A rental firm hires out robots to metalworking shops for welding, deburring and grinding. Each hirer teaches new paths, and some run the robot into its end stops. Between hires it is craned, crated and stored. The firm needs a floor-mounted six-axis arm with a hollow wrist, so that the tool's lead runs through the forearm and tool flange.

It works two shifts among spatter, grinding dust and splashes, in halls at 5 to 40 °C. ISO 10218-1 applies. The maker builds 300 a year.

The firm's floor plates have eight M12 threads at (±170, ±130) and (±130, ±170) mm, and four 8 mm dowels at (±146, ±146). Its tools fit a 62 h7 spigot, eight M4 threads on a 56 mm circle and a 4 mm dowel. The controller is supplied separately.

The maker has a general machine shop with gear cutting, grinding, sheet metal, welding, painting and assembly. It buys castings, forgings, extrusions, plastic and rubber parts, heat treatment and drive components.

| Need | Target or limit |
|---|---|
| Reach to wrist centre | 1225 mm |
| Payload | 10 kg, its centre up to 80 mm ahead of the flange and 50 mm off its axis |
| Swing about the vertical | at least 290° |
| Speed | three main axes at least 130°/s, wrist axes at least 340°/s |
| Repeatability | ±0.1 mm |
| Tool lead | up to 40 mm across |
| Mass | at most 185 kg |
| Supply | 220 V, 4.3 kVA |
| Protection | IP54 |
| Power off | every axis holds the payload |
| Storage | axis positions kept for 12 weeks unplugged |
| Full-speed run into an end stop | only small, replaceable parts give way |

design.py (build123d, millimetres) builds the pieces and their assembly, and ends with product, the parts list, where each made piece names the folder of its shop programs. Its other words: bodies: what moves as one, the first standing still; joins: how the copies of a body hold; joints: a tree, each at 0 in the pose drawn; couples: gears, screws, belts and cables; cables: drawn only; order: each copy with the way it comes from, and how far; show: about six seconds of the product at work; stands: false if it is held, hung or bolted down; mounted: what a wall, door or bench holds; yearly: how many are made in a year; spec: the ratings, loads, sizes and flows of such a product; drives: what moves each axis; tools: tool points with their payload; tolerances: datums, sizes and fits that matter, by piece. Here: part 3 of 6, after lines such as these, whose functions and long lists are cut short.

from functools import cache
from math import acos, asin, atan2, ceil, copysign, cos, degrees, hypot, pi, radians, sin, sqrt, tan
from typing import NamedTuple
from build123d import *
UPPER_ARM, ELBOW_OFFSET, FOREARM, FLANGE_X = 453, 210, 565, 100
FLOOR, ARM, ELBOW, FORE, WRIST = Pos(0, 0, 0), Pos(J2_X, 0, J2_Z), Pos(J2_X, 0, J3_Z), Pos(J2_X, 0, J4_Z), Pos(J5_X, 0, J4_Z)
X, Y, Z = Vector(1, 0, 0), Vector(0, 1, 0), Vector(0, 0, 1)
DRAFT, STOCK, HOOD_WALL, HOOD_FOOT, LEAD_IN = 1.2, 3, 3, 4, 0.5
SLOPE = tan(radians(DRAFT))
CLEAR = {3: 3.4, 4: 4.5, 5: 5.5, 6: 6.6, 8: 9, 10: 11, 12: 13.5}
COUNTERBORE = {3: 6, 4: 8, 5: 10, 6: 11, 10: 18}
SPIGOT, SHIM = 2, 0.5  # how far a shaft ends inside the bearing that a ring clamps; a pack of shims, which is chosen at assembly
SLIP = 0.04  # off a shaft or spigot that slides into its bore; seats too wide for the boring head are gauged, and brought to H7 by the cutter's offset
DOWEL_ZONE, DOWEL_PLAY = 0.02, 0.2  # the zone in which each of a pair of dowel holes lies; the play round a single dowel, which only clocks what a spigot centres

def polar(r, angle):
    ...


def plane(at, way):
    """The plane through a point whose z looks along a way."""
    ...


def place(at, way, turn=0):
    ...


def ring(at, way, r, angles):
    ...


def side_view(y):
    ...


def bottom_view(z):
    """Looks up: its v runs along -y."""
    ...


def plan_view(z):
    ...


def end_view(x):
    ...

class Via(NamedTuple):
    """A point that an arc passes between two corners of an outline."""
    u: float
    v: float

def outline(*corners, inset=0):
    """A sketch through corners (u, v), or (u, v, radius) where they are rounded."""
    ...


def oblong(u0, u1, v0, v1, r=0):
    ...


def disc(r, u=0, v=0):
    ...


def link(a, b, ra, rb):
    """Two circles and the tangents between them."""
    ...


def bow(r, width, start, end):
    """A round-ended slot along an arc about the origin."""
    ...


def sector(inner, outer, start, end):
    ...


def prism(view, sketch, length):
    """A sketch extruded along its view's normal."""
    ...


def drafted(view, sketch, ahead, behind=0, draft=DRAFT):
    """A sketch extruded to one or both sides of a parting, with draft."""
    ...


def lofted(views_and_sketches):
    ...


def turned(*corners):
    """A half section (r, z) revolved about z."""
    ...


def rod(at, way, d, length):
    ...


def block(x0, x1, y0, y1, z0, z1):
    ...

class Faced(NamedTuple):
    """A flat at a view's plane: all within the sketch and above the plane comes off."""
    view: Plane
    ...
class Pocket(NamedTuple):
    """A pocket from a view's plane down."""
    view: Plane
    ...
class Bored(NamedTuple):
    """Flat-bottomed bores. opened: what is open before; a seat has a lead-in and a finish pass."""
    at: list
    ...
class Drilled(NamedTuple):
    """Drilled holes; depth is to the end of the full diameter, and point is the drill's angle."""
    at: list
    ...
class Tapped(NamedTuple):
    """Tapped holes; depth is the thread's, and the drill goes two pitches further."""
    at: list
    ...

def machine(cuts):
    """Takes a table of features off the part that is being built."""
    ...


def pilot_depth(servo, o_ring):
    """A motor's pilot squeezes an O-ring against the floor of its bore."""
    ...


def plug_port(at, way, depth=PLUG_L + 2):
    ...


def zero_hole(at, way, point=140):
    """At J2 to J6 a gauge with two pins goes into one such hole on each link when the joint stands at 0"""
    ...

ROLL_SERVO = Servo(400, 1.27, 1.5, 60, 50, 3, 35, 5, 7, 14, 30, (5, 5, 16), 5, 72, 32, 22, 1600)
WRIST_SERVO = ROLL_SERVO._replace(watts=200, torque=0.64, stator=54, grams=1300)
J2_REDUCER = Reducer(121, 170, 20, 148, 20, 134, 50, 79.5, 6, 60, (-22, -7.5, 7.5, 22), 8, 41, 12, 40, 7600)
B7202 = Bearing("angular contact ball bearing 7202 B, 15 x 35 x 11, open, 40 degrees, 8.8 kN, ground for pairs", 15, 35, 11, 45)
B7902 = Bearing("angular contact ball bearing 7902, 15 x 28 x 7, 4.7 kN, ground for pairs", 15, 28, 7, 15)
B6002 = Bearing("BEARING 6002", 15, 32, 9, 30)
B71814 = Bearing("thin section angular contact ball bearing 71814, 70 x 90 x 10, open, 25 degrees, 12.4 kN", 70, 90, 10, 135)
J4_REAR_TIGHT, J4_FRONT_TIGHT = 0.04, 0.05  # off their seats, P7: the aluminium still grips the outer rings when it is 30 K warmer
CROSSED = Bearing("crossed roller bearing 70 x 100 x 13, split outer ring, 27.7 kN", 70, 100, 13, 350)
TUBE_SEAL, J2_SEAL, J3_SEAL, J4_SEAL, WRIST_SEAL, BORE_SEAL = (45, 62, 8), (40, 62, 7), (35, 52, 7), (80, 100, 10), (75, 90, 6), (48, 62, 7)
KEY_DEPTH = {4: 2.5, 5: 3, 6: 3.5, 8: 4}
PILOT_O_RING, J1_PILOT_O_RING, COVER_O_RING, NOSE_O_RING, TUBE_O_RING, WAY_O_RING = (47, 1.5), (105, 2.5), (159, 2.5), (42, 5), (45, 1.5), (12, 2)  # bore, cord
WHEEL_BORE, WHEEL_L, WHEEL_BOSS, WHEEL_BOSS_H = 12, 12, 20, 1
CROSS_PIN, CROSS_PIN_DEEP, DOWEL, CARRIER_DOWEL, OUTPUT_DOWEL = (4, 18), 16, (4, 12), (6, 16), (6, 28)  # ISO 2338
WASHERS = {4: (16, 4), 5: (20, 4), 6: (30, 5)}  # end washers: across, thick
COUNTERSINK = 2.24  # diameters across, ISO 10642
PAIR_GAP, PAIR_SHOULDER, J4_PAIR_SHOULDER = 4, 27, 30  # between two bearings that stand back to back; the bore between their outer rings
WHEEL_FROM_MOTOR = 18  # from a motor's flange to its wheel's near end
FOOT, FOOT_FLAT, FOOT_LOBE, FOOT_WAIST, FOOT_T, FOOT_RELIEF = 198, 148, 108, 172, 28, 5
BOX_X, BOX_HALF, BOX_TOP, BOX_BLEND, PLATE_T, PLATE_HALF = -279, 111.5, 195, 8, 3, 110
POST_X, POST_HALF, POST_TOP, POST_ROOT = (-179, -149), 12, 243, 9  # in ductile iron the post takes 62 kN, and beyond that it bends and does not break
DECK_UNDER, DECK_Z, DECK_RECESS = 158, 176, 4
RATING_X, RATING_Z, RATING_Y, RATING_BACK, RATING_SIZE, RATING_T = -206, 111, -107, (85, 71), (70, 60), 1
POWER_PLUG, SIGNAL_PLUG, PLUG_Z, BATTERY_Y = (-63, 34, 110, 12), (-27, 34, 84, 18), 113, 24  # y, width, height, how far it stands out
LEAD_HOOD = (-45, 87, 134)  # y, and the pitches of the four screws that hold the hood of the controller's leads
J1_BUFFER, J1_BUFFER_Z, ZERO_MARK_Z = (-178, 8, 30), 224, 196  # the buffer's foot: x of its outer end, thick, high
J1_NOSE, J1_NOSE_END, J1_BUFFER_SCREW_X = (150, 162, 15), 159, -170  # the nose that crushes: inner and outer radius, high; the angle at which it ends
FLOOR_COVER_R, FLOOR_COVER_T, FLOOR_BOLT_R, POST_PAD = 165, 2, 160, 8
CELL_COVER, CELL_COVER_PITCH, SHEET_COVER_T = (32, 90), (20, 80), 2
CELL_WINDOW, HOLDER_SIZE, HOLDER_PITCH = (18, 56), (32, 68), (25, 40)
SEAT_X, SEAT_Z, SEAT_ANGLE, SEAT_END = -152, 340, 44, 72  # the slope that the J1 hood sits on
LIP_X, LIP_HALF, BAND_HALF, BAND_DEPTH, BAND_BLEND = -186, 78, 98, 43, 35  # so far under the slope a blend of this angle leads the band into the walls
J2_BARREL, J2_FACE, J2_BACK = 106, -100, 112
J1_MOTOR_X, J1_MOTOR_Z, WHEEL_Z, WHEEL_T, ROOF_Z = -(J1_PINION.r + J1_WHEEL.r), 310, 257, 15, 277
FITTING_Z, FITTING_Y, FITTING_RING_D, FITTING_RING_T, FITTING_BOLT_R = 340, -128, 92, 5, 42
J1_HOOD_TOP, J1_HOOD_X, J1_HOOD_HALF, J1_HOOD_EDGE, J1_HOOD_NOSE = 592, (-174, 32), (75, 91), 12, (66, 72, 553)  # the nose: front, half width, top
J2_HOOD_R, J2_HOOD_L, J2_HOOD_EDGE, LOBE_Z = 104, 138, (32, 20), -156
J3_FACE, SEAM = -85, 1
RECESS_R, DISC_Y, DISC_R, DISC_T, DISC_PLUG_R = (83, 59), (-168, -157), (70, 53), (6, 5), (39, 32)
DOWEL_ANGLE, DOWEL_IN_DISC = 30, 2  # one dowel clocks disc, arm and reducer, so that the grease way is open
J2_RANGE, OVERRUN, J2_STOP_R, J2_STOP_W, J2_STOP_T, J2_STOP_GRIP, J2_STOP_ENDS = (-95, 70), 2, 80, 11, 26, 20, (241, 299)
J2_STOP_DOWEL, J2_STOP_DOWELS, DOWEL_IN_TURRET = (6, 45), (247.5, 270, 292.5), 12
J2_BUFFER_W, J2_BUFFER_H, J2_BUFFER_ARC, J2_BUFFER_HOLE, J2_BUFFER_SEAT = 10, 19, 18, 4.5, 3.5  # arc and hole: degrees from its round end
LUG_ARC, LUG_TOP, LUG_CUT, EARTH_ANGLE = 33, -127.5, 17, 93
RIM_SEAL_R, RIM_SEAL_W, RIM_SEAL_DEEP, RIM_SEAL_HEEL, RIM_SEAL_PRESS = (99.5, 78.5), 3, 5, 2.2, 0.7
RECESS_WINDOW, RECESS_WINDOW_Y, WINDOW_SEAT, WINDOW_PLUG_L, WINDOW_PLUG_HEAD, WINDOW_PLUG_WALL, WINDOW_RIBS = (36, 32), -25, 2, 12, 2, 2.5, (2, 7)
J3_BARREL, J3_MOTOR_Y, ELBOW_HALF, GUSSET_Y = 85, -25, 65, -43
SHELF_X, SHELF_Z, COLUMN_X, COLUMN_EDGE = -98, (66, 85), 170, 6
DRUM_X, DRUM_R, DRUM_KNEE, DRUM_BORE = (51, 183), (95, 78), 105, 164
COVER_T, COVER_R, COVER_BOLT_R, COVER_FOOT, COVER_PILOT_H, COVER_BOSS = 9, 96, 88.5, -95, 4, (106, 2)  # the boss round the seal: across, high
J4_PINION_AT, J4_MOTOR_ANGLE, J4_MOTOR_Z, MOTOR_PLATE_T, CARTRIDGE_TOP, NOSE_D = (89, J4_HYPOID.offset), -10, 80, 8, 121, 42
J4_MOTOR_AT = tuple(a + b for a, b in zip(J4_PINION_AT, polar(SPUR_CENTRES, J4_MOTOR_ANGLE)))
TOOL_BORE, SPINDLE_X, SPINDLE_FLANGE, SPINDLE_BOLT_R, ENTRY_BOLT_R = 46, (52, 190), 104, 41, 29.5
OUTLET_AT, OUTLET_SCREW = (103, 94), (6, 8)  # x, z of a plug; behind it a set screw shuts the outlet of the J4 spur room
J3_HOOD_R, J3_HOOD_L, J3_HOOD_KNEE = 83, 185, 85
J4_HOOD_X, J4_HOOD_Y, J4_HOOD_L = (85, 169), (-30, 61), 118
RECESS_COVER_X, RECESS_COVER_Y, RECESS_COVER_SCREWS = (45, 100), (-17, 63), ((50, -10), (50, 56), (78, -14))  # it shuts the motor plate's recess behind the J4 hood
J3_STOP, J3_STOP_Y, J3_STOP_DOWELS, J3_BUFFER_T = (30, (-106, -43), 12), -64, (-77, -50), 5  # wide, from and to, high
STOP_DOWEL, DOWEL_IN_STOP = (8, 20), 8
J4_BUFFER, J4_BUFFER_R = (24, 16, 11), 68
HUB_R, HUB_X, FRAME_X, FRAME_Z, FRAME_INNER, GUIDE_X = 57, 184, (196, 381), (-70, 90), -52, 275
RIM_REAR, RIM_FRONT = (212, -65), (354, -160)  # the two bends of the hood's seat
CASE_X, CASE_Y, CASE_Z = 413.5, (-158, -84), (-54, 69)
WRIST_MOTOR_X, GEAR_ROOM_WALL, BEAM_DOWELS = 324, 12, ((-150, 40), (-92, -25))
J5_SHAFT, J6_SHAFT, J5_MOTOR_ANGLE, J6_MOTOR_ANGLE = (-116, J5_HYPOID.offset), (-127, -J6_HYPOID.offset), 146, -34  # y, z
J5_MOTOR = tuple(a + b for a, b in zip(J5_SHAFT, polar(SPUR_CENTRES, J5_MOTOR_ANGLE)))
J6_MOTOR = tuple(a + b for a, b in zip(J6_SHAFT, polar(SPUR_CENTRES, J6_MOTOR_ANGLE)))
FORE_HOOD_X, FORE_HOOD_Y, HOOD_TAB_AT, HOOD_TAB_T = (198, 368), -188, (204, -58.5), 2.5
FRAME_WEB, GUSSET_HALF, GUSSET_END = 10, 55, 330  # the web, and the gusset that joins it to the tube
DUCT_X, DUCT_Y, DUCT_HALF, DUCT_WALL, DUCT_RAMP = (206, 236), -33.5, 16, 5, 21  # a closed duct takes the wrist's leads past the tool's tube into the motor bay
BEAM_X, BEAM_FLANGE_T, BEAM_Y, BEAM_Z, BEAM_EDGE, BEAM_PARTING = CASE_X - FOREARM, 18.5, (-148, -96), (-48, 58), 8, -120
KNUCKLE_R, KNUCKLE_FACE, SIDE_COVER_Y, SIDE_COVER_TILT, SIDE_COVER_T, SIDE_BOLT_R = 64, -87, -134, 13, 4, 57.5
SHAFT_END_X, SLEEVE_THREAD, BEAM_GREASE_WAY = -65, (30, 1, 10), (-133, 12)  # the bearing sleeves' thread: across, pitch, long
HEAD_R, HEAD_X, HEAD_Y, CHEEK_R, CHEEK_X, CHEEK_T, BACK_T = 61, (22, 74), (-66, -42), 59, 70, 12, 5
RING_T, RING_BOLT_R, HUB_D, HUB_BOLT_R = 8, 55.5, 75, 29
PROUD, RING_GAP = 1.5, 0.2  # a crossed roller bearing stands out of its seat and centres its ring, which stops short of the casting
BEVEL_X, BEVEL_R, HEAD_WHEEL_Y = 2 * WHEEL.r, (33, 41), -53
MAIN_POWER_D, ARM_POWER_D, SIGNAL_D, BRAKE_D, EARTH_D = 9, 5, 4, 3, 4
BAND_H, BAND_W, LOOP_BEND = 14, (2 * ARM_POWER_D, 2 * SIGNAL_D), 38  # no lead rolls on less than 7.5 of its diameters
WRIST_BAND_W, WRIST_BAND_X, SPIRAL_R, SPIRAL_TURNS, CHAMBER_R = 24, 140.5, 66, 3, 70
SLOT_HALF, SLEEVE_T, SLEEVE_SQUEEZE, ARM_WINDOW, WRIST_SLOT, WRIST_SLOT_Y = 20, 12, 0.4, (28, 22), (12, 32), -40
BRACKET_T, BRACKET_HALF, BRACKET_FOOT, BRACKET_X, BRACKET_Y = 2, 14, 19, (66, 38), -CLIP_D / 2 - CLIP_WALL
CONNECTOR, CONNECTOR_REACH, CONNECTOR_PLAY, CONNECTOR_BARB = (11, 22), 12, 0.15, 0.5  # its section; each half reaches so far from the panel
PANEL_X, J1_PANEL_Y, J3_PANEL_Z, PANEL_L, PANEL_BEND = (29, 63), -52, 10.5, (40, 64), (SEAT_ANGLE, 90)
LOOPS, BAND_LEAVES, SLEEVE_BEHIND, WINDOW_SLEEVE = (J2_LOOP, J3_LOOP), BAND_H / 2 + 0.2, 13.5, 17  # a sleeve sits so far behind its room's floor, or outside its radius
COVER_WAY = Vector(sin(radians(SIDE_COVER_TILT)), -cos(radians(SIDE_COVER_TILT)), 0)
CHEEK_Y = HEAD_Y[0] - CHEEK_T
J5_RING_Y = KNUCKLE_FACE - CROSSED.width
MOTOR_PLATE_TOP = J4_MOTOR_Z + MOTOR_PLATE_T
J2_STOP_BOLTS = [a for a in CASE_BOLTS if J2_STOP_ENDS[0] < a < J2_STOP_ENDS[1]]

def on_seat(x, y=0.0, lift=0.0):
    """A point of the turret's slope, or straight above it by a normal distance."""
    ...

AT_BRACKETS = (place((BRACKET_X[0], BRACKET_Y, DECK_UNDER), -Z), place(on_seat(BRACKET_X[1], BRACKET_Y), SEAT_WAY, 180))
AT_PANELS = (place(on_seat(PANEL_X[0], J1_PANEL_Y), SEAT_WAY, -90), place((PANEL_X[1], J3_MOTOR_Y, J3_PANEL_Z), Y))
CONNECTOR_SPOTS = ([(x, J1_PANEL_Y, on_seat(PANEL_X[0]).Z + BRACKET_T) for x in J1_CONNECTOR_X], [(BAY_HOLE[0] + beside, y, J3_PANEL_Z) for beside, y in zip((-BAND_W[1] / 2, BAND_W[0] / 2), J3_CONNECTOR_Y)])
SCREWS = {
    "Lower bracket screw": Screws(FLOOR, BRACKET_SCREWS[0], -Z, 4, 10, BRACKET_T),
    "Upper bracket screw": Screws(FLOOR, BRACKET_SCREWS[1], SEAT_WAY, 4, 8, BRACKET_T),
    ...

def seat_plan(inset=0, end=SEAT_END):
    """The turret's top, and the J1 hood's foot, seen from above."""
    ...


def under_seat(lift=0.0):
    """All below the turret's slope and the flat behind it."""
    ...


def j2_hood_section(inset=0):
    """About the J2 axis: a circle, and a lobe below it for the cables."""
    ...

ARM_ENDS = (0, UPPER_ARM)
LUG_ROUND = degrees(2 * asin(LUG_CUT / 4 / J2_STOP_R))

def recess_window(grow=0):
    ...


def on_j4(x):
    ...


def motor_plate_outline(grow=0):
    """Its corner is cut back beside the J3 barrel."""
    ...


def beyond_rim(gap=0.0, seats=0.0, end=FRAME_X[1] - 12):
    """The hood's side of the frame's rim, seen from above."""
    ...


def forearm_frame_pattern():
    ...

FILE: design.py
@cache
def forearm_frame_core():
    low, high, wall = FRAME_Z[0] + 5, FRAME_Z[1] - 5, FRAME_INNER - FRAME_WEB
    with BuildPart() as core:
        # the motor bay, open toward the hood
        add(prism(plan_view(FRAME_Z[0] - 20), beyond_rim(seats=2), 200))
        add(prism(side_view(wall), outline((FRAME_X[0] + 9, low + 10), (FRAME_X[0] + 14, low + 10), (FRAME_X[0] + 14, low), (WRIST_MOTOR_X - STOCK, low), (WRIST_MOTOR_X - STOCK, high), (FRAME_X[0] + 14, high), (FRAME_X[0] + 14, high - 10), (FRAME_X[0] + 9, high - 10)), 130))
        add(prism(end_view(WRIST_MOTOR_X - STOCK), oblong(J5_MOTOR[0] - 31, -100, J5_MOTOR[1] - 31, J5_MOTOR[1] + 29, 6), 33 + STOCK), mode=Mode.SUBTRACT)
        add(prism(end_view(WRIST_MOTOR_X - STOCK), oblong(RIM_FRONT[1] + 4, -70, low - 1, 30, 6), 40), mode=Mode.SUBTRACT)
        add(prism(end_view(WRIST_MOTOR_X - STOCK - 1), outline((-92, low), Via(-73.5, low + 8.5), (RIM_REAR[1] - 1, low + 27), (wall, low + 27), (wall, low)), STOCK + 2.5))
        # the gear room, and the bore for the tool's lead with the harness's duct in its wall
        add(prism(end_view(WRIST_MOTOR_X + GEAR_ROOM_WALL + STOCK), link(J5_SHAFT, J6_SHAFT, 19, 19), CASE_X - WRIST_MOTOR_X + 16))
        (rear, front), roof, half = DUCT_X, DUCT_Y + DUCT_WALL, DUCT_HALF + DUCT_WALL
        with BuildPart():
            add(place((0, 0, 0), X) * turned((0, HUB_X - 35), (TOOL_BORE / 2 - STOCK, HUB_X - 35), (TOOL_BORE / 2 - STOCK, SPINDLE_X[1] + 14 + STOCK), (HUB_R - 8, SPINDLE_X[1] + 14 + STOCK), (HUB_R - 8, GUSSET_END + 20), (0, GUSSET_END + 20)))
            add(prism(plan_view(-half), outline((rear, -HUB_R), (rear, roof), (front + DUCT_WALL, roof, 4), (front + DUCT_WALL + DUCT_RAMP, roof - DUCT_RAMP), (front, -HUB_R)), 2 * half), mode=Mode.SUBTRACT)
        add(prism(side_view(DUCT_Y), oblong(rear, front, -DUCT_HALF, DUCT_HALF, 6), DUCT_Y - wall + 8))
    return core.part


def wrist_slot(grow=0):
    (w, long), r = WRIST_SLOT, WRIST_SLOT[0] / 2 + grow
    return link((WRIST_SLOT_Y, (w - long) / 2), (WRIST_SLOT_Y, (long - w) / 2), r, r)


FRAME_PLUG, SPINDLE_DOWEL_ANGLE = ((401, CASE_Y[0], -24), -Y), 22.5
SPINDLE_DOWEL = ring((SPINDLE_X[1], 0, 0), X, SPINDLE_BOLT_R, [SPINDLE_DOWEL_ANGLE])

FOREARM_FRAME_CUTS = {
    "hub face": Faced(plane((HUB_X, 0, 0), -X), disc(HUB_R + 25), STOCK + 2),
    "buffer face": Faced(plane((FRAME_X[0], 0, J4_BUFFER_R), -X), oblong(-30, 30, -25, J4_BUFFER_R - HUB_R - 1, 5.5), STOCK + 1),
    "case face": Faced(plane((CASE_X, sum(CASE_Y) / 2, sum(CASE_Z) / 2), X), oblong(-70, 70, -125, 125), STOCK + 2),
    "motor face": Faced(plane((WRIST_MOTOR_X, 0, 0), -X), oblong(-240, RIM_REAR[1] - 0.3, 5.3 - FRAME_Z[1], -5.3 - FRAME_Z[0], 25.5), STOCK + 1),
    "rear hood seat": Faced(plane((0, RIM_REAR[1], 0), -Y), oblong(FRAME_X[0] - 25, RIM_REAR[0] + 2, -90, 110), 4),
    "front hood seat": Faced(plane((0, RIM_FRONT[1], 0), -Y), oblong(RIM_FRONT[0] - 8, FRAME_X[1] + 20, -90, 110), 16),
    "gear room": Pocket(plane((CASE_X, 0, 0), X), link(J5_SHAFT, J6_SHAFT, 22.5, 22.5), CASE_X - WRIST_MOTOR_X - GEAR_ROOM_WALL),
    "spindle seat": Bored([(HUB_X, 0, 0)], -X, SPINDLE_FLANGE, SPINDLE_X[1] - HUB_X, TOOL_BORE - 2 * STOCK, True),
    "tool bore": Bored([(HUB_X, 0, 0)], -X, TOOL_BORE, 25, TOOL_BORE - 2 * STOCK, True, False),
    "motor pilots": Bored([(WRIST_MOTOR_X, *p) for p in (J5_MOTOR, J6_MOTOR)], -X, WRIST_SERVO.pilot, pilot_depth(WRIST_SERVO, PILOT_O_RING), 0, True, False),
    "pinion rooms": Bored([(WRIST_MOTOR_X, *p) for p in (J5_MOTOR, J6_MOTOR)], -X, 30, 38),
    "plug seat": Bored([Vector(FRAME_PLUG[0]) - Y * 2], -Y, 16, 2),
    "frame screw seats": Bored([p + X * STOCK for p in SCREWS["Frame screw"].seats], X, 15, STOCK),
    "frame screw holes": Drilled(SCREWS["Frame screw"].at, -X, CLEAR[6], 18),
    "harness slot": Pocket(plane((HUB_X, 0, 0), -X), wrist_slot(), DUCT_X[0] + 7 - HUB_X),
    "dowel holes": Drilled([(CASE_X, *p) for p in BEAM_DOWELS], X, DOWEL[0], 7, True),
    "plug": plug_port([FRAME_PLUG[0]], -Y, 19),
    "spindle dowel hole": Drilled(SPINDLE_DOWEL, -X, DOWEL[0] + DOWEL_PLAY, 8),
    "J4 zero hole": zero_hole((FRAME_X[0] + 8, 0, J4_BUFFER_R + 10), Z),
    **{name.lower().replace("j", "J") + "s": SCREWS[name].tapped for name in ("J5 motor screw", "J6 motor screw", "Forearm hood screw", "Lower tab screw", "Upper tab screw", "Beam screw", "Frame buffer screw")},
}


def make_forearm_frame():
    with BuildPart() as frame:
        add(forearm_frame_pattern())
        add(forearm_frame_core(), mode=Mode.SUBTRACT)
        machine(FOREARM_FRAME_CUTS)
    return frame.part


# ================================================================ wrist beam
@cache
def wrist_beam_pattern():
    (y0, y1), (z0, z1), e, front = BEAM_Y, BEAM_Z, BEAM_EDGE, BEAM_X + BEAM_FLANGE_T
    section = outline((y0, z0 + e), (y0 + e, z0 + 0.5), (BEAM_PARTING, z0), (y1 - e, z0 + 0.5), (y1, z0 + e), (y1, z1 - e), (y1 - e, z1 - 0.5), (BEAM_PARTING, z1), (y0 + e, z1 - 0.5), (y0, z1 - e))
    with BuildPart() as beam:
        add(prism(end_view(front - 3), section, -front - 18))
        add(drafted(side_view(BEAM_PARTING), disc(KNUCKLE_R), 35, KNUCKLE_FACE - PROUD + STOCK - BEAM_PARTING))
        add(drafted(side_view(BEAM_PARTING), outline((-62, z0 + 0.6), (-18, -KNUCKLE_R + 3), (-18, 0), (-62, 0)), 20, 24))
        add(prism(plane(Vector(0, SIDE_COVER_Y, 0) + COVER_WAY * STOCK, COVER_WAY), oblong(-90, 90, -90, 90), 40), mode=Mode.SUBTRACT)
        add(drafted(side_view(BEAM_PARTING), oblong(BEAM_X - STOCK - 1, front + 2, CASE_Z[0] - 0.5, CASE_Z[1] + 0.5, 2), BEAM_PARTING - CASE_Y[0], CASE_Y[1] - BEAM_PARTING))
    return beam.part


@cache
def wrist_beam_core():
    with BuildPart() as core:
        add(rod((0, KNUCKLE_FACE + 30, 0), -Y, 88, 125))
        add(rod((0, J5_RING_Y - 4, 0), -Y, 97, 78))
        for y, z in (J5_SHAFT, J6_SHAFT):
            add(rod((BEAM_X - 30, y, z), X, 22, -BEAM_X + 10))
    return core.part


KNUCKLE_PLUG = (0, BEAM_PARTING + 6, KNUCKLE_R)  # grease goes in at the frame and comes out here
WRIST_BEAM_CUTS = {
    "flange face": Faced(plane((BEAM_X, sum(CASE_Y) / 2, sum(CASE_Z) / 2), -X), oblong(-70, 70, -125, 125), STOCK + 2),
    "bearing face": Faced(plane((0, KNUCKLE_FACE - PROUD, 0), Y), disc(KNUCKLE_R + 28)),
    "cover face": Faced(plane((0, SIDE_COVER_Y, 0), COVER_WAY), disc(KNUCKLE_R + 28), 5),
    **{f"{name} screw shoulder": Faced(plane((BEAM_X + BEAM_FLANGE_T, y, 0), way), oblong(0, 24, -95, 95), 14) for name, y, way in (("outer", BEAM_Y[0], -Y), ("inner", BEAM_Y[1], Y))},
    "J5 bearing seat": Bored([(0, KNUCKLE_FACE - PROUD, 0)], Y, CROSSED.outer, CROSSED.width - PROUD, 88, True),
    "J5 bearing shoulder": Bored([(0, KNUCKLE_FACE - PROUD, 0)], Y, 94, CROSSED.width + 4, 88),
    "shaft bores": Bored([(BEAM_X, *p) for p in (J5_SHAFT, J6_SHAFT)], -X, B7902.outer, SHAFT_END_X - BEAM_X, 22, True),
    "sleeve threads": Tapped([(BEAM_X, *p) for p in (J5_SHAFT, J6_SHAFT)], -X, SLEEVE_THREAD[0], SLEEVE_THREAD[2] + 2, SLEEVE_THREAD[1]),
    "grease way": Drilled([(BEAM_X, *BEAM_GREASE_WAY)], -X, 10, -BEAM_X - 43),
    "grease outlet": plug_port([KNUCKLE_PLUG], Z, 18),
    "beam screw holes": Drilled([Vector(p) - X * FOREARM for p in SCREWS["Beam screw"].at], -X, CLEAR[4], BEAM_FLANGE_T + 3),
    "dowel holes": Drilled([(BEAM_X, *p) for p in BEAM_DOWELS], -X, DOWEL[0], 8, True),
    "cover screws": SCREWS["Side cover screw"].tapped,
    "ring screws": SCREWS["J5 ring screw"].tapped,
    "J5 zero hole": zero_hole((KNUCKLE_R, KNUCKLE_FACE - 9, 0), X),
}


def make_wrist_beam():
    with BuildPart() as beam:
        add(wrist_beam_pattern())
        add(wrist_beam_core(), mode=Mode.SUBTRACT)
        machine(WRIST_BEAM_CUTS)
    return beam.part


# ================================================================ wrist head
def cheek_outline(grow=0):
    r = CHEEK_R + grow
    return outline((CHEEK_X, -r, 4), (CHEEK_X, r, 4), (0, r), Via(-r, 0), (0, -r))


@cache
def wrist_head_pattern():
    rear, front = HEAD_X[0] - STOCK - 1, HEAD_X[1] - PROUD + STOCK + 1
    with BuildPart() as head:
        with BuildPart():
            add(rod((rear - 1, 0, 0), X, 2 * HEAD_R, front - rear + 2))
            add(drafted(plan_view(0), oblong(rear, front, -70, 70), 70, 70), mode=Mode.INTERSECT)
        with BuildPart():
            add(prism(side_view(HEAD_Y[1] + 2), cheek_outline(), 34))
            add(drafted(plan_view(0), oblong(-70, CHEEK_X - 0.2, HEAD_Y[0] - STOCK - 1, HEAD_Y[1] + 0.5), 70, 70), mode=Mode.INTERSECT)
    return head.part


@cache
def wrist_head_core():
    return place((0, 0, 0), X) * turned((0, HEAD_X[0] - 35), (33, HEAD_X[0] - 35), (33, HEAD_X[0] + 7), (41, HEAD_X[0] + 7), (41, HEAD_X[1] + 35), (0, HEAD_X[1] + 35))


HEAD_PLUG, BACK_PLUG_R, BACK_PILOT, HEAD_DOWELS = ((-12, HEAD_Y[1] - 1, 14), Y), 45, 72, ((-44, HEAD_Y[0], 20), (44, HEAD_Y[0], -52))
WRIST_HEAD_CUTS = {
    "cheek face": Faced(plane((0, HEAD_Y[0], 0), -Y), oblong(-120, 130, -90, 90), STOCK + 2),
    "front face": Faced(plane((HEAD_X[1] - PROUD, 0, 0), X), disc(HEAD_R + 28), STOCK + 2),
    "back face": Faced(plane((HEAD_X[0], 0, 0), -X), oblong(HEAD_Y[1] + 1, 90, -90, 90), STOCK + 2),
    "spur room": Pocket(plane((0, HEAD_Y[0], 0), -Y), link((0, 0), (BEVEL_X, 0), 22, 22), HEAD_WHEEL_Y - HEAD_Y[0]),
    "J6 bearing seat": Bored([(HEAD_X[1] - PROUD, 0, 0)], X, CROSSED.outer, CROSSED.width - PROUD, 82, True),
    "bevel room": Bored([(HEAD_X[1] - PROUD, 0, 0)], X, 87, HEAD_X[1] - PROUD - HEAD_X[0] - 4, 66),
    "back cover seat": Bored([(HEAD_X[0], 0, 0)], -X, BACK_PILOT, 5, 66, True),
    "end screw room": Bored([(0, HEAD_WHEEL_Y, 0)], -Y, 20, 7),
    "pinion bearing seat": Bored([(BEVEL_X, HEAD_WHEEL_Y, 0)], -Y, B6002.outer, B6002.width, 0, True),
    "pinion way": Bored([(BEVEL_X, HEAD_WHEEL_Y, 0)], -Y, 29.5, 18),
    "head screw seats": SCREWS["Head screw"].sunk(3),
    "plug seat": Bored([Vector(HEAD_PLUG[0]) + Y * 2], Y, 16, 2),
    "head screw holes": SCREWS["Head screw"].clear._replace(depth=27),
    "dowel holes": Drilled(HEAD_DOWELS, -Y, DOWEL[0], 8, True),
    "grease way": Drilled([(HEAD_X[0], BACK_PLUG_R, 0)], -X, 11, 8),
    "plug": plug_port([HEAD_PLUG[0]], Y, 12),
    "J6 zero hole": zero_hole((HEAD_X[1] - 9, 0, HEAD_R), Z),  # its mate is the tool flange's dowel hole
    **{name.lower().replace("j", "J") + "s": SCREWS[name].tapped for name in ("Cheek corner screw", "J6 ring screw", "Back cover screw")},
}


def make_wrist_head():
    with BuildPart() as head:
        add(wrist_head_pattern())
        add(wrist_head_core(), mode=Mode.SUBTRACT)
        machine(WRIST_HEAD_CUTS)
    return head.part


# ================================================================ hoods
# Each hood is its outside less its room; wall = 0 gives the outside.
def flute(seat, rim, r, length, wall):
    """A channel that lets a driver reach a screw. It is open towards the hood's rim, and the room keeps a wall's distance from it."""
    foot, screw = seat.Y - (HOOD_FOOT + 2 if wall else 0), Vector(seat.X, seat.Z)
    out = (rim.outer_wire().closest_points(screw)[0] - screw).normalized()
    levels = ((foot, r + wall, screw), (foot + length, r + wall + length * SLOPE, screw + out * 0.5))  # y, half width, centre
    return lofted([(side_view(y), link(tuple(centre), tuple(centre + out * 2 * r), half, half)) for y, half, centre in levels])


def hood(shape, holes):
    with BuildPart() as part:
        add(shape(0))
        add(shape(HOOD_WALL), mode=Mode.SUBTRACT)
        add(holes, mode=Mode.SUBTRACT)
    return part.part


def j1_hood_plan(inset):
    (rear, front), (a, b) = J1_HOOD_X, J1_HOOD_HALF
    return outline((front, -b, 24), (front, b, 24), (rear + 9, a, 24), Via(rear, 0), (rear + 9, -a, 24), inset=inset)


def j1_hood_half(x, inset):
    return J1_HOOD_HALF[0] + (J1_HOOD_HALF[1] - J1_HOOD_HALF[0]) * (x - J1_HOOD_X[0]) / (J1_HOOD_X[1] - J1_HOOD_X[0]) - inset


@cache
def j1_hood_shape(wall):
    foot, shoulder = SEAT_Z - 10, J1_HOOD_TOP - J1_HOOD_EDGE - wall * 0.4
    lean = (shoulder - foot) * SLOPE
    with BuildPart() as shape:
        add(lofted([(plan_view(foot), Pos(-0.5, 0) * j1_hood_plan(wall)), (plan_view(shoulder), j1_hood_plan(wall + lean)), (plan_view(J1_HOOD_TOP - wall), j1_hood_plan(lean + J1_HOOD_EDGE + wall * 0.4))]))
        # the sides and the back flare out to the foot
        for lift, spread in ((-8, 5 - wall), (46, -7 - wall)):
            corners = [on_seat(x, s * j1_hood_half(x, -spread), lift) for x, s in ((-146 + wall, -1), (14 - wall, -1), (14 - wall, 1), (-146 + wall, 1))]
            add(Face(Wire.make_polygon(corners)))
        loft(ruled=True)
        add(lofted([(plan_view(z), outline((-150, -half), (-150, half), (x + 4, half), Via(x, 0), (x + 4, -half))) for z, x, half in ((foot, LIP_X - 1 + wall, 58 - wall), (SEAT_Z + 66, J1_HOOD_X[0] + 4 + wall, 50 - wall))]))
        # a low nose covers the top of the slope
        front, half, top = J1_HOOD_NOSE
        add(drafted(plan_view(top - 80), oblong(0, front - 1.5 * wall, wall - half, half - wall, 8 - wall), 80 - wall))
        if not wall:
            with BuildPart():
                add(prism(plan_view(foot), seat_plan(inset=0.5, end=SEAT_END - 3), 260))
                add(under_seat(HOOD_FOOT), mode=Mode.INTERSECT)
            add(under_seat(), mode=Mode.SUBTRACT)
    return shape.part


def make_j1_hood():
    return hood(j1_hood_shape, SCREWS["J1 hood rear screw"].clear.tools() + SCREWS["J1 hood top screw"].clear.tools())


J2_HOOD_SCREWS = SCREWS["J2 hood screw"].seen_from(ARM)


@cache
def j2_hood_shape(wall):
    end, (long, deep) = J2_BACK + J2_HOOD_L, J2_HOOD_EDGE
    lean = (J2_HOOD_L - long) * SLOPE
    with BuildPart() as shape:
        add(lofted([(side_view(y), j2_hood_section(inset)) for y, inset in ((J2_BACK - bool(wall), wall), (end - long - wall * 0.3, lean + wall), (end - wall, lean + deep + wall * 0.55))]))
        add([flute(seat, j2_hood_section(), 6, J2_HOOD_L + 10, wall) for seat in J2_HOOD_SCREWS.seats], mode=Mode.SUBTRACT)
    return shape.part


def make_j2_hood():
    return hood(j2_hood_shape, J2_HOOD_SCREWS.clear.tools())


def j3_hood_section(inset):
    r, top = J3_HOOD_R, SHELF_Z[0] - SHEET_COVER_T - 0.5
    return outline((SHELF_X + 2, top, 24), polar(r, 190), Via(0, -r), (r, 0), (r, top, 24), inset=inset)


@cache
def j3_hood_shape(wall):
    screws, end = SCREWS["J3 hood screw"], J3_MOTOR_Y + J3_HOOD_L
    levels = ((J3_MOTOR_Y - bool(wall), wall, 0), (J3_MOTOR_Y + J3_HOOD_KNEE, 2 + wall, 0), (end - 7 - wall * 0.4, 12 + wall, 7), (end - wall, 18 + wall * 0.4, 7))  # y, inset, rise
    with BuildPart() as shape:
        add(lofted([(side_view(y), Pos(0, rise) * j3_hood_section(inset)) for y, inset, rise in levels]))
        add([flute(seat, j3_hood_section(0), 7.5, J3_HOOD_L + 10, wall) for seat in screws.seats], mode=Mode.SUBTRACT)
    return shape.part


def make_j3_hood():
    return hood(j3_hood_shape, SCREWS["J3 hood screw"].clear.tools())


def recess_cover_outline(grow=0):
    """Seen from below. Its front edge follows the J4 hood's rim, which is stepped over it."""
    (rear, front), (right, left), edge = RECESS_COVER_X, RECESS_COVER_Y, J4_HOOD_X[0] + HOOD_WALL + 1
    return outline((rear, -right, 3), (rear, -left, 3), (front, -left), (front, 6 - left), (edge, 14 - left), (edge, -right), inset=-grow)


def j4_hood_step():
    return prism(bottom_view(SHELF_Z[0]), recess_cover_outline(0.2), SHEET_COVER_T)


@cache
def j4_hood_shape(wall):
    (x0, x1), (y0, y1), top = J4_HOOD_X, J4_HOOD_Y, SHELF_Z[0]
    levels = ((-bool(wall), 0, 0), (48, 1, 2), (J4_HOOD_L - 6 - wall * 0.4, 2.3, 10), (J4_HOOD_L - wall, 7 - wall * 0.6, 16 - wall * 0.6))  # down, inset at the sides, inset in front
    with BuildPart() as shape:
        add(lofted([(plan_view(top - down), oblong(x0 + wall + min(a, 2.5), x1 - wall - b, y0 + wall + a, y1 - wall - a, 12 - wall)) for down, a, b in levels]))
        if not wall:
            for x, y, _ in SCREWS["J4 hood screw"].at:
                add(drafted(plan_view(top), oblong(x - 7, x + 7, y - 5.5, y + 14, 3), 0, HOOD_FOOT))
            add(j4_hood_step(), mode=Mode.SUBTRACT)
    return shape.part


def make_j4_hood():
    return hood(j4_hood_shape, SCREWS["J4 hood screw"].clear.tools())


def hood_tabs():
    """The forearm hood's rear end is screwed to the frame's top and underside."""
    x, y = HOOD_TAB_AT
    return [prism(plan_view(z), outline((x - 5, y + 6), (x + 5, y + 6), (x + 7, y - 12), (x - 6, y - 12)), t) for z, t in zip(FRAME_Z, (-HOOD_TAB_T, HOOD_TAB_T))]


def frame_side():
    """The frame's side of the forearm hood's rim."""
    with BuildPart() as part:
        add(block(FRAME_X[0] - 19, FRAME_X[1] + 10, -229, -40, FRAME_Z[0] - 19, FRAME_Z[1] + 19))
        add(prism(plan_view(FRAME_Z[0] - 20), beyond_rim(gap=3, end=FRAME_X[1] + 20), 200), mode=Mode.SUBTRACT)
        add(hood_tabs(), mode=Mode.SUBTRACT)
    return part.part


@cache
def forearm_hood_shape(wall):
    (x0, x1), (z0, z1), screws = FORE_HOOD_X, FRAME_Z, SCREWS["Forearm hood screw"]
    with BuildPart() as shape:
        add(drafted(side_view(RIM_REAR[1] + 2), oblong(x0 + wall - 1, x1 - wall + 2, z0 + wall - 2, z1 - wall + 2), RIM_REAR[1] + 2 - FORE_HOOD_Y - wall))
        fillet(shape.edges().group_by(Axis.Y)[0].sort_by(Axis.X)[0], 24 - wall)
        rim = shape.faces().sort_by(Axis.Y)[-1].edges()
        fillet([e for e in shape.edges() if e not in rim and abs(e.tangent_at(0.5).Z) < 0.5 or e.center().X > x1 - 9 and e.center().Y < FORE_HOOD_Y + 9], 7 - wall)
        # a notch in each front corner lets the driver reach its screw
        for x, y, z in screws.seats:
            notch = oblong(-20 - wall, 20 + wall, -20 - wall, 20 + wall, 5 + wall)
            out = Pos(x + copysign(15, x - (x0 + x1) / 2), z + copysign(15, z))
            add(drafted(side_view(y + (HOOD_FOOT + 2) * bool(wall)), out * notch, 130, draft=-DRAFT), mode=Mode.SUBTRACT)
        if not wall:
            add(frame_side(), mode=Mode.SUBTRACT)
            add(hood_tabs())
    return shape.part


def make_forearm_hood():
    return hood(forearm_hood_shape, [tool for name in ("Forearm hood screw", "Lower tab screw", "Upper tab screw") for tool in SCREWS[name].clear.tools()])


# ================================================================ where the smaller pieces stand, in their links
AT_PLATE, AT_RATING = place((BOX_X, 0, PLUG_Z), -X), place((RATING_X, RATING_Y, RATING_Z), -Y)
AT_FLOOR_COVER, AT_TUBE, AT_CENTRE_WHEEL = Pos(0, 0, FOOT_RELIEF), Pos(0, 0, DECK_UNDER), Pos(0, 0, WHEEL_Z)
AT_FITTING_RING = place((0, FITTING_Y, FITTING_Z), -Y)
AT_CELL_COVER, AT_RECESS_COVER = place((BOX_X - PLATE_T, BATTERY_Y, PLUG_Z), -X), place((0, 0, SHELF_Z[0]), -Z)
AT_DISC = [place((0, y, z), -Y) for y, z in zip(DISC_Y, ARM_ENDS)]
AT_REAR_COVER, AT_ENTRY_RING, AT_SPINDLE = place(on_j4(DRUM_X[0]), -X), place((SPINDLE_X[0], 0, 0), -X), place((0, 0, 0), X)
AT_SIDE_COVER = place((0, SIDE_COVER_Y, 0), COVER_WAY)
AT_J5, AT_J6, AT_BACK_COVER = place((0, KNUCKLE_FACE, 0), Y), place((HEAD_X[1], 0, 0), X), place((HEAD_X[0], 0, 0), -X)


def plate(sketch, thickness, cuts):
    with BuildPart() as part:
        extrude(sketch, amount=thickness, dir=Z)
        machine(cuts)
    return part.part


def lathe_part(section, cuts=None):
    with BuildPart() as part:
        revolve(Plane.XZ * outline(*section), axis=Axis.Z)
        machine(cuts or {})
    return part.part


def broken(*corners, edge=LEAD_IN):
    """A half section whose corners that are marked "c" are chamfered."""
    out = []
    for k, corner in enumerate(corners):
        if len(corner) == 2:
            out.append(corner)
            continue
        for other in (corners[k - 1], corners[(k + 1) % len(corners)]):
            run = hypot(other[0] - corner[0], other[1] - corner[1])
            out.append(tuple(round(a + (b - a) * edge / run, 3) for a, b in zip(corner[:2], other[:2])))
    return out


def keyway(r, key, start):
    """The pocket of a key on a shaft's +x side."""
    return Pocket(plane((r, 0, 0), X), link((0, start + key[0] / 2), (0, start + key[2] - key[0] / 2), key[0] / 2, key[0] / 2), KEY_DEPTH[key[0]])


def hub_keyway(d, key):
    """How far a hub's keyway reaches from the axis."""
    return d / 2 + key[1] - KEY_DEPTH[key[0]] + 0.3


# ================================================================ plates and covers
def connector_plate_sketch():
    with BuildSketch() as sketch:
        with Locations((0, PLUG_Z - (FOOT_T + BOX_TOP) / 2)):
            RectangleRounded(2 * PLATE_HALF, BOX_TOP - FOOT_T, 4)
        for y, width, height, _ in (POWER_PLUG, SIGNAL_PLUG):
            with Locations((y, 0)):
                RectangleRounded(width - 8, height - 16, 3, mode=Mode.SUBTRACT)
        with Locations((BATTERY_Y, 0)):
            RectangleRounded(*CELL_WINDOW, 3, mode=Mode.SUBTRACT)
        with Locations([(p.X, p.Y) for p in SCREWS["Plate screw"].seen_from(AT_PLATE).at]):
            Circle(CLEAR[6] / 2, mode=Mode.SUBTRACT)
    return sketch.face()


CONNECTOR_PLATE_CUTS = {name: Tapped([(p.X, p.Y, PLATE_T) for p in SCREWS[name].seen_from(AT_PLATE).at], Z, SCREWS[name].d, PLATE_T + 2) for name in ("Connector screw", "Stud screw", "Holder screw", "Cell cover screw")}
CONNECTOR_PLATE_CUTS["Lead hood screw"] = Tapped([(LEAD_HOOD[0] + s * LEAD_HOOD[1] / 2, t * LEAD_HOOD[2] / 2, PLATE_T) for s in (-1, 1) for t in (-1, 1)], Z, 4, PLATE_T + 2)


def make_connector_plate():
    return plate(connector_plate_sketch(), PLATE_T, CONNECTOR_PLATE_CUTS)


def holed(sketch, origin, *names):
    """A sketch with the clearance holes of some sets of screws."""
    with BuildSketch() as holes:
        add(sketch)
        for name in names:
            with Locations([(p.X, p.Y) for p in SCREWS[name].seen_from(origin).at]):
                Circle(CLEAR[SCREWS[name].d] / 2, mode=Mode.SUBTRACT)
    return holes.face()


def floor_cover_sketch():
    return holed(disc(FLOOR_COVER_R), AT_FLOOR_COVER, "Floor cover screw")


def make_floor_cover():
    return plate(floor_cover_sketch(), FLOOR_COVER_T, {})


def sheet_cover(sketch, screws):
    """A cover with its screws countersunk."""
    r = COUNTERSINK * screws.d / 2
    with BuildPart() as cover:
        extrude(sketch, amount=SHEET_COVER_T, dir=Z)
        with Locations(screws.seats):
            add(turned((0, -r), (r, 0), (0, 0)), mode=Mode.SUBTRACT)
    return cover.part


def cell_cover():
    u, v = (size / 2 for size in CELL_COVER)
    return holed(oblong(-u, u, -v, v, 3), AT_CELL_COVER, "Cell cover screw"), SCREWS["Cell cover screw"].seen_from(AT_CELL_COVER)


def make_cell_cover():
    return sheet_cover(*cell_cover())


def recess_cover():
    return holed(recess_cover_outline(), AT_RECESS_COVER, "Recess cover screw"), SCREWS["Recess cover screw"].seen_from(AT_RECESS_COVER)


def make_recess_cover():
    return sheet_cover(*recess_cover())


def washer_sketch(d):
    return disc(WASHERS[d][0] / 2) - disc(CLEAR[d] / 2)


def end_washer(d):
    with BuildPart() as washer:
        extrude(washer_sketch(d), amount=WASHERS[d][1], dir=Z)
        r = COUNTERSINK * d / 2
        add(Pos(0, 0, WASHERS[d][1]) * turned((0, -r), (r, 0), (0, 0)), mode=Mode.SUBTRACT)
    return washer.part


def make_wheel_washer():
    return end_washer(4)


def make_pinion_washer():
    return end_washer(5)


def make_j1_pinion_washer():
    return end_washer(6)


def rating_sketch(size):
    return holed(oblong(-size[0] / 2, size[0] / 2, -size[1] / 2, size[1] / 2, 1.5), AT_RATING, "Rating screw")


def make_rating_back():
    return plate(rating_sketch(RATING_BACK), RATING_T, {})


def make_rating_plate():
    return plate(rating_sketch(RATING_SIZE), RATING_T, {})


def bolt_disc_sketch(end):
    return holed(disc(DISC_R[end]), AT_DISC[end], f"J{end + 2} small screw", f"J{end + 2} large screw")


BOLT_DISC_CUTS = [{"grease plug": plug_port([(0, -r, t)], Z, t + 2), "dowel hole": Drilled(ring((0, 0, 0), Z, r, [DOWEL_ANGLE]), -Z, OUTPUT_DOWEL[0] + DOWEL_PLAY, DOWEL_IN_DISC + 0.5)} for r, t in zip(DISC_PLUG_R, DISC_T)]


def make_j2_bolt_disc():
    return plate(bolt_disc_sketch(0), DISC_T[0], BOLT_DISC_CUTS[0])


def make_j3_bolt_disc():
    return plate(bolt_disc_sketch(1), DISC_T[1], BOLT_DISC_CUTS[1])


def side_cover_sketch():
    return holed(disc(KNUCKLE_R - 1), AT_SIDE_COVER, "Side cover screw")


def make_side_cover():
    return plate(side_cover_sketch(), SIDE_COVER_T, {})


def rear_cover_outline():
    r, half, top = COVER_R, ELBOW_HALF - 1, COVER_R - 2.5
    shoulder, crown = sqrt(r ** 2 - half ** 2), sqrt(r ** 2 - top ** 2)
    return outline((-half, -COVER_FOOT, 3), (-half, shoulder, 12), Via(-r, 0), (-crown, -top), (crown, -top), Via(r, 0), (half, shoulder, 12), (half, -COVER_FOOT, 3))


REAR_COVER_PILOT, REAR_COVER_HUB = (DRUM_BORE - SLIP, COVER_PILOT_H), (104, 14)  # across, high
REAR_COVER_CUTS = {
    "seal seat": Bored([(0, 0, COVER_T + COVER_BOSS[1])], Z, J4_SEAL[1], J4_SEAL[2] + COVER_BOSS[1], 84, True),
    "bearing seat": Bored([(0, 0, COVER_T - J4_SEAL[2])], Z, B71814.outer - J4_REAR_TIGHT, B71814.width, 84, True),
    "datum bore": Bored([(0, 0, -REAR_COVER_HUB[1])], -Z, 84, REAR_COVER_HUB[1] + COVER_T + COVER_BOSS[1] + 0.5, 0, True, False),
    "screw holes": SCREWS["Rear cover screw"].seen_from(AT_REAR_COVER).clear,
}


def make_rear_cover():
    with BuildPart() as cover:
        extrude(rear_cover_outline(), amount=COVER_T)
        extrude(disc(COVER_BOSS[0] / 2), amount=COVER_T + COVER_BOSS[1])
        for d, h in (REAR_COVER_PILOT, REAR_COVER_HUB):
            extrude(disc(d / 2), amount=-h)
        machine(REAR_COVER_CUTS)
    return cover.part


CARTRIDGE_DOWELS, PINION_ROOM = ring((*J4_PINION_AT, MOTOR_PLATE_TOP), -Z, 26.5, (135, 275)), 31
MOTOR_PLATE_CUTS = {
    "pinion way": Bored([(*J4_MOTOR_AT, J4_MOTOR_Z)], -Z, PINION_ROOM, MOTOR_PLATE_T + 0.5),
    "motor pilot": Bored([(*J4_MOTOR_AT, J4_MOTOR_Z)], -Z, ROLL_SERVO.pilot, pilot_depth(ROLL_SERVO, PILOT_O_RING), PINION_ROOM, True),
    "dowel holes": Drilled(CARTRIDGE_DOWELS, Z, DOWEL[0], MOTOR_PLATE_T + 1.5, True),
    "plate screw holes": SCREWS["Motor plate screw"].clear,
    "cartridge screw holes": SCREWS["Cartridge screw"].clear,
    "motor screws": SCREWS["J4 motor screw"].tapped._replace(depth=MOTOR_PLATE_T + 2),
}


def make_motor_plate():
    return plate(plan_view(J4_MOTOR_Z) * motor_plate_outline(), MOTOR_PLATE_T, MOTOR_PLATE_CUTS)


J4_WHEEL_Z = J4_MOTOR_Z + WHEEL_FROM_MOTOR
J4_BORE_Z, J4_PAIR_Z = J4_WHEEL_Z + WHEEL_L + 1.5, J4_WHEEL_Z + WHEEL_L + B7202.width  # the rear seat's mouth and its shoulder
NOSE_TOP = J4_PAIR_Z + PAIR_GAP + B7202.width
OUTLET = Vector(OUTLET_AT[0], J4_PINION_AT[1] + 29, OUTLET_AT[1])
CARTRIDGE_CUTS = {
    "front bearing seat": Bored([(*J4_PINION_AT, NOSE_TOP)], Z, B7202.outer, B7202.width, 0, True),
    "wheel room": Bored([(*J4_PINION_AT, MOTOR_PLATE_TOP)], -Z, 44, J4_BORE_Z - MOTOR_PLATE_TOP),
    "pinion room": Bored([(*J4_MOTOR_AT, MOTOR_PLATE_TOP)], -Z, PINION_ROOM, J4_BORE_Z - MOTOR_PLATE_TOP),
    "washer room": Bored([(*J4_MOTOR_AT, J4_BORE_Z)], -Z, WASHERS[5][0] + 2, WASHERS[5][1] + 1),
    "rear bearing seat": Bored([(*J4_PINION_AT, J4_BORE_Z)], -Z, B7202.outer, J4_PAIR_Z - J4_BORE_Z, 0, True),
    "shoulder bore": Bored([(*J4_PINION_AT, NOSE_TOP - B7202.width)], Z, J4_PAIR_SHOULDER, PAIR_GAP + 1, 0, True, False),
    "dowel holes": Drilled(CARTRIDGE_DOWELS, -Z, DOWEL[0], 7, True),
    "screws": SCREWS["Cartridge screw"].tapped,
    "grease outlet": Tapped([OUTLET], Y, OUTLET_SCREW[0], 14),
}


def cartridge_outline():
    return link(J4_PINION_AT, J4_MOTOR_AT, 31, 22)

def make_cartridge():
    with BuildPart() as cartridge:
        extrude(plan_view(MOTOR_PLATE_TOP) * cartridge_outline(), amount=CARTRIDGE_TOP - MOTOR_PLATE_TOP)
        extrude(plan_view(CARTRIDGE_TOP) * disc((NOSE_D - SLIP) / 2, *J4_PINION_AT), amount=NOSE_TOP - CARTRIDGE_TOP)
        machine(CARTRIDGE_CUTS)
    return cartridge.part


BEVEL_START = HEAD_WHEEL_Y - WHEEL_L - B6002.width
CHEEK_CUTS = {
    "hub seat": Bored([(0, CHEEK_Y, 0)], -Y, HUB_D, SPIGOT, 0, True),
    "corner screw seats": SCREWS["Cheek corner screw"].sunk(4.5),
    "corner screw holes": SCREWS["Cheek corner screw"].clear,
    "idler way": Bored([(0, HEAD_Y[0], 0)], Y, 24, CHEEK_T - 1),
    "pinion bearing seat": Bored([(BEVEL_X, HEAD_Y[0], 0)], Y, B6002.outer, HEAD_Y[0] - BEVEL_START + SHIM, 0, True),
    "hub screw seats": SCREWS["Cheek screw"].sunk(4.5),
    "hub screw holes": SCREWS["Cheek screw"].clear,
    "dowel holes": Drilled(HEAD_DOWELS, Y, DOWEL[0], 7, True),
    "head screws": SCREWS["Head screw"].tapped._replace(depth=CHEEK_T + 2),
    "J5 zero hole": zero_hole((CHEEK_X, CHEEK_Y + CHEEK_T / 2, 0), X),
}


def make_cheek():
    with BuildPart() as cheek:
        extrude(side_view(HEAD_Y[0]) * cheek_outline(), amount=CHEEK_T)
        machine(CHEEK_CUTS)
    return cheek.part


# ================================================================ buffers and stop: a block with two screws along x
def buffer_cuts(size, pitch, d, grip):
    seats = [(s * pitch / 2, 0, grip) for s in (-1, 1)]
    cuts = {"screw holes": Drilled(seats, Z, CLEAR[d], grip + 1)}
    return cuts if grip == size[2] else {"screw seats": Bored([(x, y, size[2]) for x, y, _ in seats], Z, COUNTERBORE[d], size[2] - grip), **cuts}


BUFFERS = {
    "J4": (oblong(-J4_BUFFER[0] / 2, J4_BUFFER[0] / 2, -J4_BUFFER[1] / 2, J4_BUFFER[1] / 2, 2), J4_BUFFER[2], buffer_cuts(J4_BUFFER, 12, 4, 6)),
}


J1_FOOT_Y = POST_HALF + J1_BUFFER[1]


def j1_buffer_sketch():
    """Seen from above, about the J1 axis: a foot on the post, and a nose along the path of the turret's lug."""
    inner, outer, _ = J1_NOSE
    a, b = (180 - degrees(asin(y / r)) for y, r in ((POST_HALF, inner), (J1_FOOT_Y, outer)))
    return outline((J1_BUFFER[0], POST_HALF), polar(inner, a), Via(*polar(inner, (a + J1_NOSE_END) / 2)), polar(inner, J1_NOSE_END),
                   polar(outer, J1_NOSE_END), Via(*polar(outer, (b + J1_NOSE_END) / 2)), (*polar(outer, b), 3), (J1_BUFFER[0], J1_FOOT_Y))


J1_BUFFER_CUTS = {
    "upper step": Pocket(plan_view(J1_BUFFER[2]), oblong(-185, -120, J1_FOOT_Y, 80), (J1_BUFFER[2] - J1_NOSE[2]) / 2),
    "lower step": Pocket(bottom_view(0), oblong(-185, -120, -80, -J1_FOOT_Y), (J1_BUFFER[2] - J1_NOSE[2]) / 2),
    "screw holes": SCREWS["Left buffer screw"].seen_from(Pos(0, 0, J1_BUFFER_Z - J1_BUFFER[2] / 2)).clear,
}


def make_j1_buffer():
    return plate(j1_buffer_sketch(), J1_BUFFER[2], J1_BUFFER_CUTS)


def j3_stop_sketch():
    """Its nose reaches over the arm's rim, inside the buffer."""
    half, (tip, tail), nose = J3_STOP[0] / 2, J3_STOP[1], J3_STOP[0] / 2 - J3_BUFFER_T
    return outline((half, tail, 2), (-half, tail, 2), (-half, J3_FACE + 6), (-nose, J3_FACE + 1, 6), (-nose, tip + 2, 3.5), (nose, tip + 2, 3.5), (nose, J3_FACE + 1, 6), (half, J3_FACE + 6))


J3_STOP_CUTS = {"screw holes": Drilled([(x, y, J3_STOP[2]) for x, y, _ in SCREWS["J3 stop screw"].at], Z, CLEAR[6], J3_STOP[2] + 1),
                "dowel holes": Drilled([(0, y, 0) for y in J3_STOP_DOWELS], -Z, STOP_DOWEL[0], DOWEL_IN_STOP + 1, True)}


def make_j3_stop():
    return plate(j3_stop_sketch(), J3_STOP[2], J3_STOP_CUTS)


J3_BUFFER = oblong(-J3_STOP[0] / 2, J3_STOP[0] / 2, J3_STOP[1][0] - 1, J3_FACE - 2, 1.5)
J3_BUFFER_CUTS = {"room for the nose": Pocket(plan_view(J3_STOP[2]), oblong(J3_BUFFER_T - J3_STOP[0] / 2, J3_STOP[0] / 2 - J3_BUFFER_T, J3_STOP[1][0] + 2, J3_FACE + 4, 3.5), J3_STOP[2] + 0.5)}


def make_j3_buffer():
    return plate(J3_BUFFER, J3_STOP[2], J3_BUFFER_CUTS)


def j2_stop_sketch():
    return sector(J2_STOP_R - J2_STOP_W / 2, J2_STOP_R + J2_STOP_W / 2, *J2_STOP_ENDS)


DOWEL_IN_BOW = J2_STOP_DOWEL[1] - DOWEL_IN_TURRET - J2_REDUCER.flange_t
J2_STOP_CUTS = {
    "screw seats": Pocket(plan_view(J2_STOP_T), oblong(-22, 22, -J2_STOP_R - 20, 20 - J2_STOP_R, 8.5), J2_STOP_T - J2_STOP_GRIP),
    "screw holes": Drilled(ring((0, 0, J2_STOP_GRIP), Z, J2_REDUCER.bolt_r, J2_STOP_BOLTS), Z, CLEAR[6], J2_STOP_GRIP + 1),
    "dowel holes": Drilled(ring((0, 0, 0), Z, J2_REDUCER.bolt_r, J2_STOP_DOWELS), -Z, J2_STOP_DOWEL[0], DOWEL_IN_BOW + 2, True),
}


def make_j2_stop():
    return plate(j2_stop_sketch(), J2_STOP_T, J2_STOP_CUTS)


def j2_buffer_sketch():
    with BuildSketch() as sketch:
        add(bow(J2_STOP_R, LUG_CUT, LUG_ROUND, 2 * J2_BUFFER_ARC))
        add(sector(J2_STOP_R - J2_BUFFER_W / 2, J2_STOP_R + J2_BUFFER_W / 2, -J2_BUFFER_ARC, J2_BUFFER_ARC), mode=Mode.INTERSECT)
    return sketch.face()


J2_BUFFER_CUTS = {
    **{f"screw seat {k + 1}": Bored([(*polar(J2_STOP_R, J2_BUFFER_HOLE), z)], way, COUNTERBORE[3], J2_BUFFER_SEAT) for k, (z, way) in enumerate(((J2_BUFFER_H, Z), (0, -Z)))},
    "screw hole": Drilled([(*polar(J2_STOP_R, J2_BUFFER_HOLE), J2_BUFFER_H)], Z, CLEAR[3], J2_BUFFER_H),
}


def make_j2_buffer():
    return plate(j2_buffer_sketch(), J2_BUFFER_H, J2_BUFFER_CUTS)


def make_j4_buffer():
    return plate(*BUFFERS["J4"])


# ================================================================ what shuts the upper arm
def rim_seal(end):
    r, wide, tip = RIM_SEAL_R[end], RIM_SEAL_W - SLIP, RIM_SEAL_DEEP + SEAM + RIM_SEAL_PRESS
    return lathe_part([(r, 0), (r + wide, 0), (r + wide, RIM_SEAL_HEEL), (r + 1.3, RIM_SEAL_HEEL), (r + 2.7, tip - 0.3), (r + 1.9, tip), (r, RIM_SEAL_HEEL)])


def make_j2_rim_seal():
    return rim_seal(0)


def make_j3_rim_seal():
    return rim_seal(1)


def make_window_plug():
    """A flat head and a hollow body, whose two ribs are squeezed in the cast window."""
    with BuildPart() as plug:
        extrude(recess_window(3), amount=-WINDOW_PLUG_HEAD, dir=Z)
        extrude(recess_window(-0.5), amount=WINDOW_PLUG_L, dir=Z)
        for z in WINDOW_RIBS:
            add(lofted([(plan_view(z + rise), recess_window(grow)) for rise, grow in ((0, 1), (1, 1), (3.5, -0.5))]))
        extrude(recess_window(-0.5 - WINDOW_PLUG_WALL), amount=WINDOW_PLUG_L, dir=Z, taper=-DRAFT, mode=Mode.SUBTRACT)
    return plug.part


# ================================================================ what holds the harness
def slit(outside, openings, start, way):
    with BuildSketch() as sketch:
        add(outside)
        add([*openings, Pos(*start) * Rot(0, 0, way) * oblong(0, 20, -0.25, 0.25)], mode=Mode.SUBTRACT)
    return sketch.face()


def loop_sleeve_sketch(end):
    """In the slot of J2's or J3's housing; the power band lies on the side on which it rolls."""
    loop, side = LOOPS[end], 1 - 2 * end
    bands = [Rot(0, 0, loop.slot + s * degrees(BAND_LEAVES / loop.r)) * oblong(loop.r - w / 2, loop.r + w / 2, -BAND_LEAVES - 0.5, BAND_LEAVES + 0.5, 1) for s, w in zip((side, -side), BAND_W)]
    return slit(bow(loop.r, loop.slot_width + 2 * SLEEVE_SQUEEZE, *loop.slot_ends), bands, polar(loop.r, loop.slot), loop.slot)


def arm_sleeve_sketch():
    (wide, high), w = (size / 2 + SLEEVE_SQUEEZE for size in ARM_WINDOW), sum(BAND_W) / 2
    return slit(oblong(-wide, wide, -high, high, 5), [oblong(-w, w, -BAND_H / 2, BAND_H / 2, 1)], (0, 0), 90)


def spindle_sleeve_sketch():
    half = ARM_POWER_D / 2
    return slit(Pos(-WRIST_SLOT_Y, 0) * wrist_slot(SLEEVE_SQUEEZE), [oblong(-half, half, -WRIST_BAND_W / 2, WRIST_BAND_W / 2, 1.4)], (0, 0), 0)


def make_j2_cable_sleeve():
    return plate(loop_sleeve_sketch(0), SLEEVE_T, {})


def make_j3_cable_sleeve():
    return plate(loop_sleeve_sketch(1), SLEEVE_T, {})


def make_arm_cable_sleeve():
    return plate(arm_sleeve_sketch(), SLEEVE_T, {})


def make_spindle_cable_sleeve():
    return plate(spindle_sleeve_sketch(), SLEEVE_T, {})


BRACKET_BEND = 2 * BRACKET_T  # the bend's outer radius


def setback(angle):
    """From a bracket's outer corner to where its bend begins."""
    return BRACKET_BEND * tan(radians(angle / 2))


def bracket_foot(angle=90):
    foot = outline((-BRACKET_HALF, setback(angle)), (BRACKET_HALF, setback(angle)), (BRACKET_HALF, BRACKET_FOOT, 6), (-BRACKET_HALF, BRACKET_FOOT, 6))
    return holed(foot, AT_BRACKETS[0], "Lower bracket screw")


def bracket_leg(end):
    u, _, v = SCREWS["Clip screw"].seen_from(AT_BRACKETS[end]).at[end]
    leg = outline((-BRACKET_HALF, BRACKET_BEND), (BRACKET_HALF, BRACKET_BEND), (BRACKET_HALF, 10), (u + 9, v + 9, 5), (u - 9, v + 9, 5), (u - 9, v - 4), (-BRACKET_HALF, 10))
    return (leg - disc(CLEAR[6] / 2, u, v)).face()


def panel(end):
    """The leg that holds two connectors."""
    start, leg = setback(PANEL_BEND[end]), (AT_PANELS[end] * Rot(180 - PANEL_BEND[end], 0, 0)).inverse()
    with BuildSketch() as sketch:
        add(outline((-BRACKET_HALF, start), (BRACKET_HALF, start), (BRACKET_HALF, PANEL_L[end], 3), (-BRACKET_HALF, PANEL_L[end], 3)))
        with Locations([tuple((leg * Pos(p)).position)[:2] for p in CONNECTOR_SPOTS[end]]):
            RectangleRounded(*(size + 2 * CONNECTOR_PLAY for size in CONNECTOR), 2, rotation=90 * (1 - end), mode=Mode.SUBTRACT)
    return sketch.face()
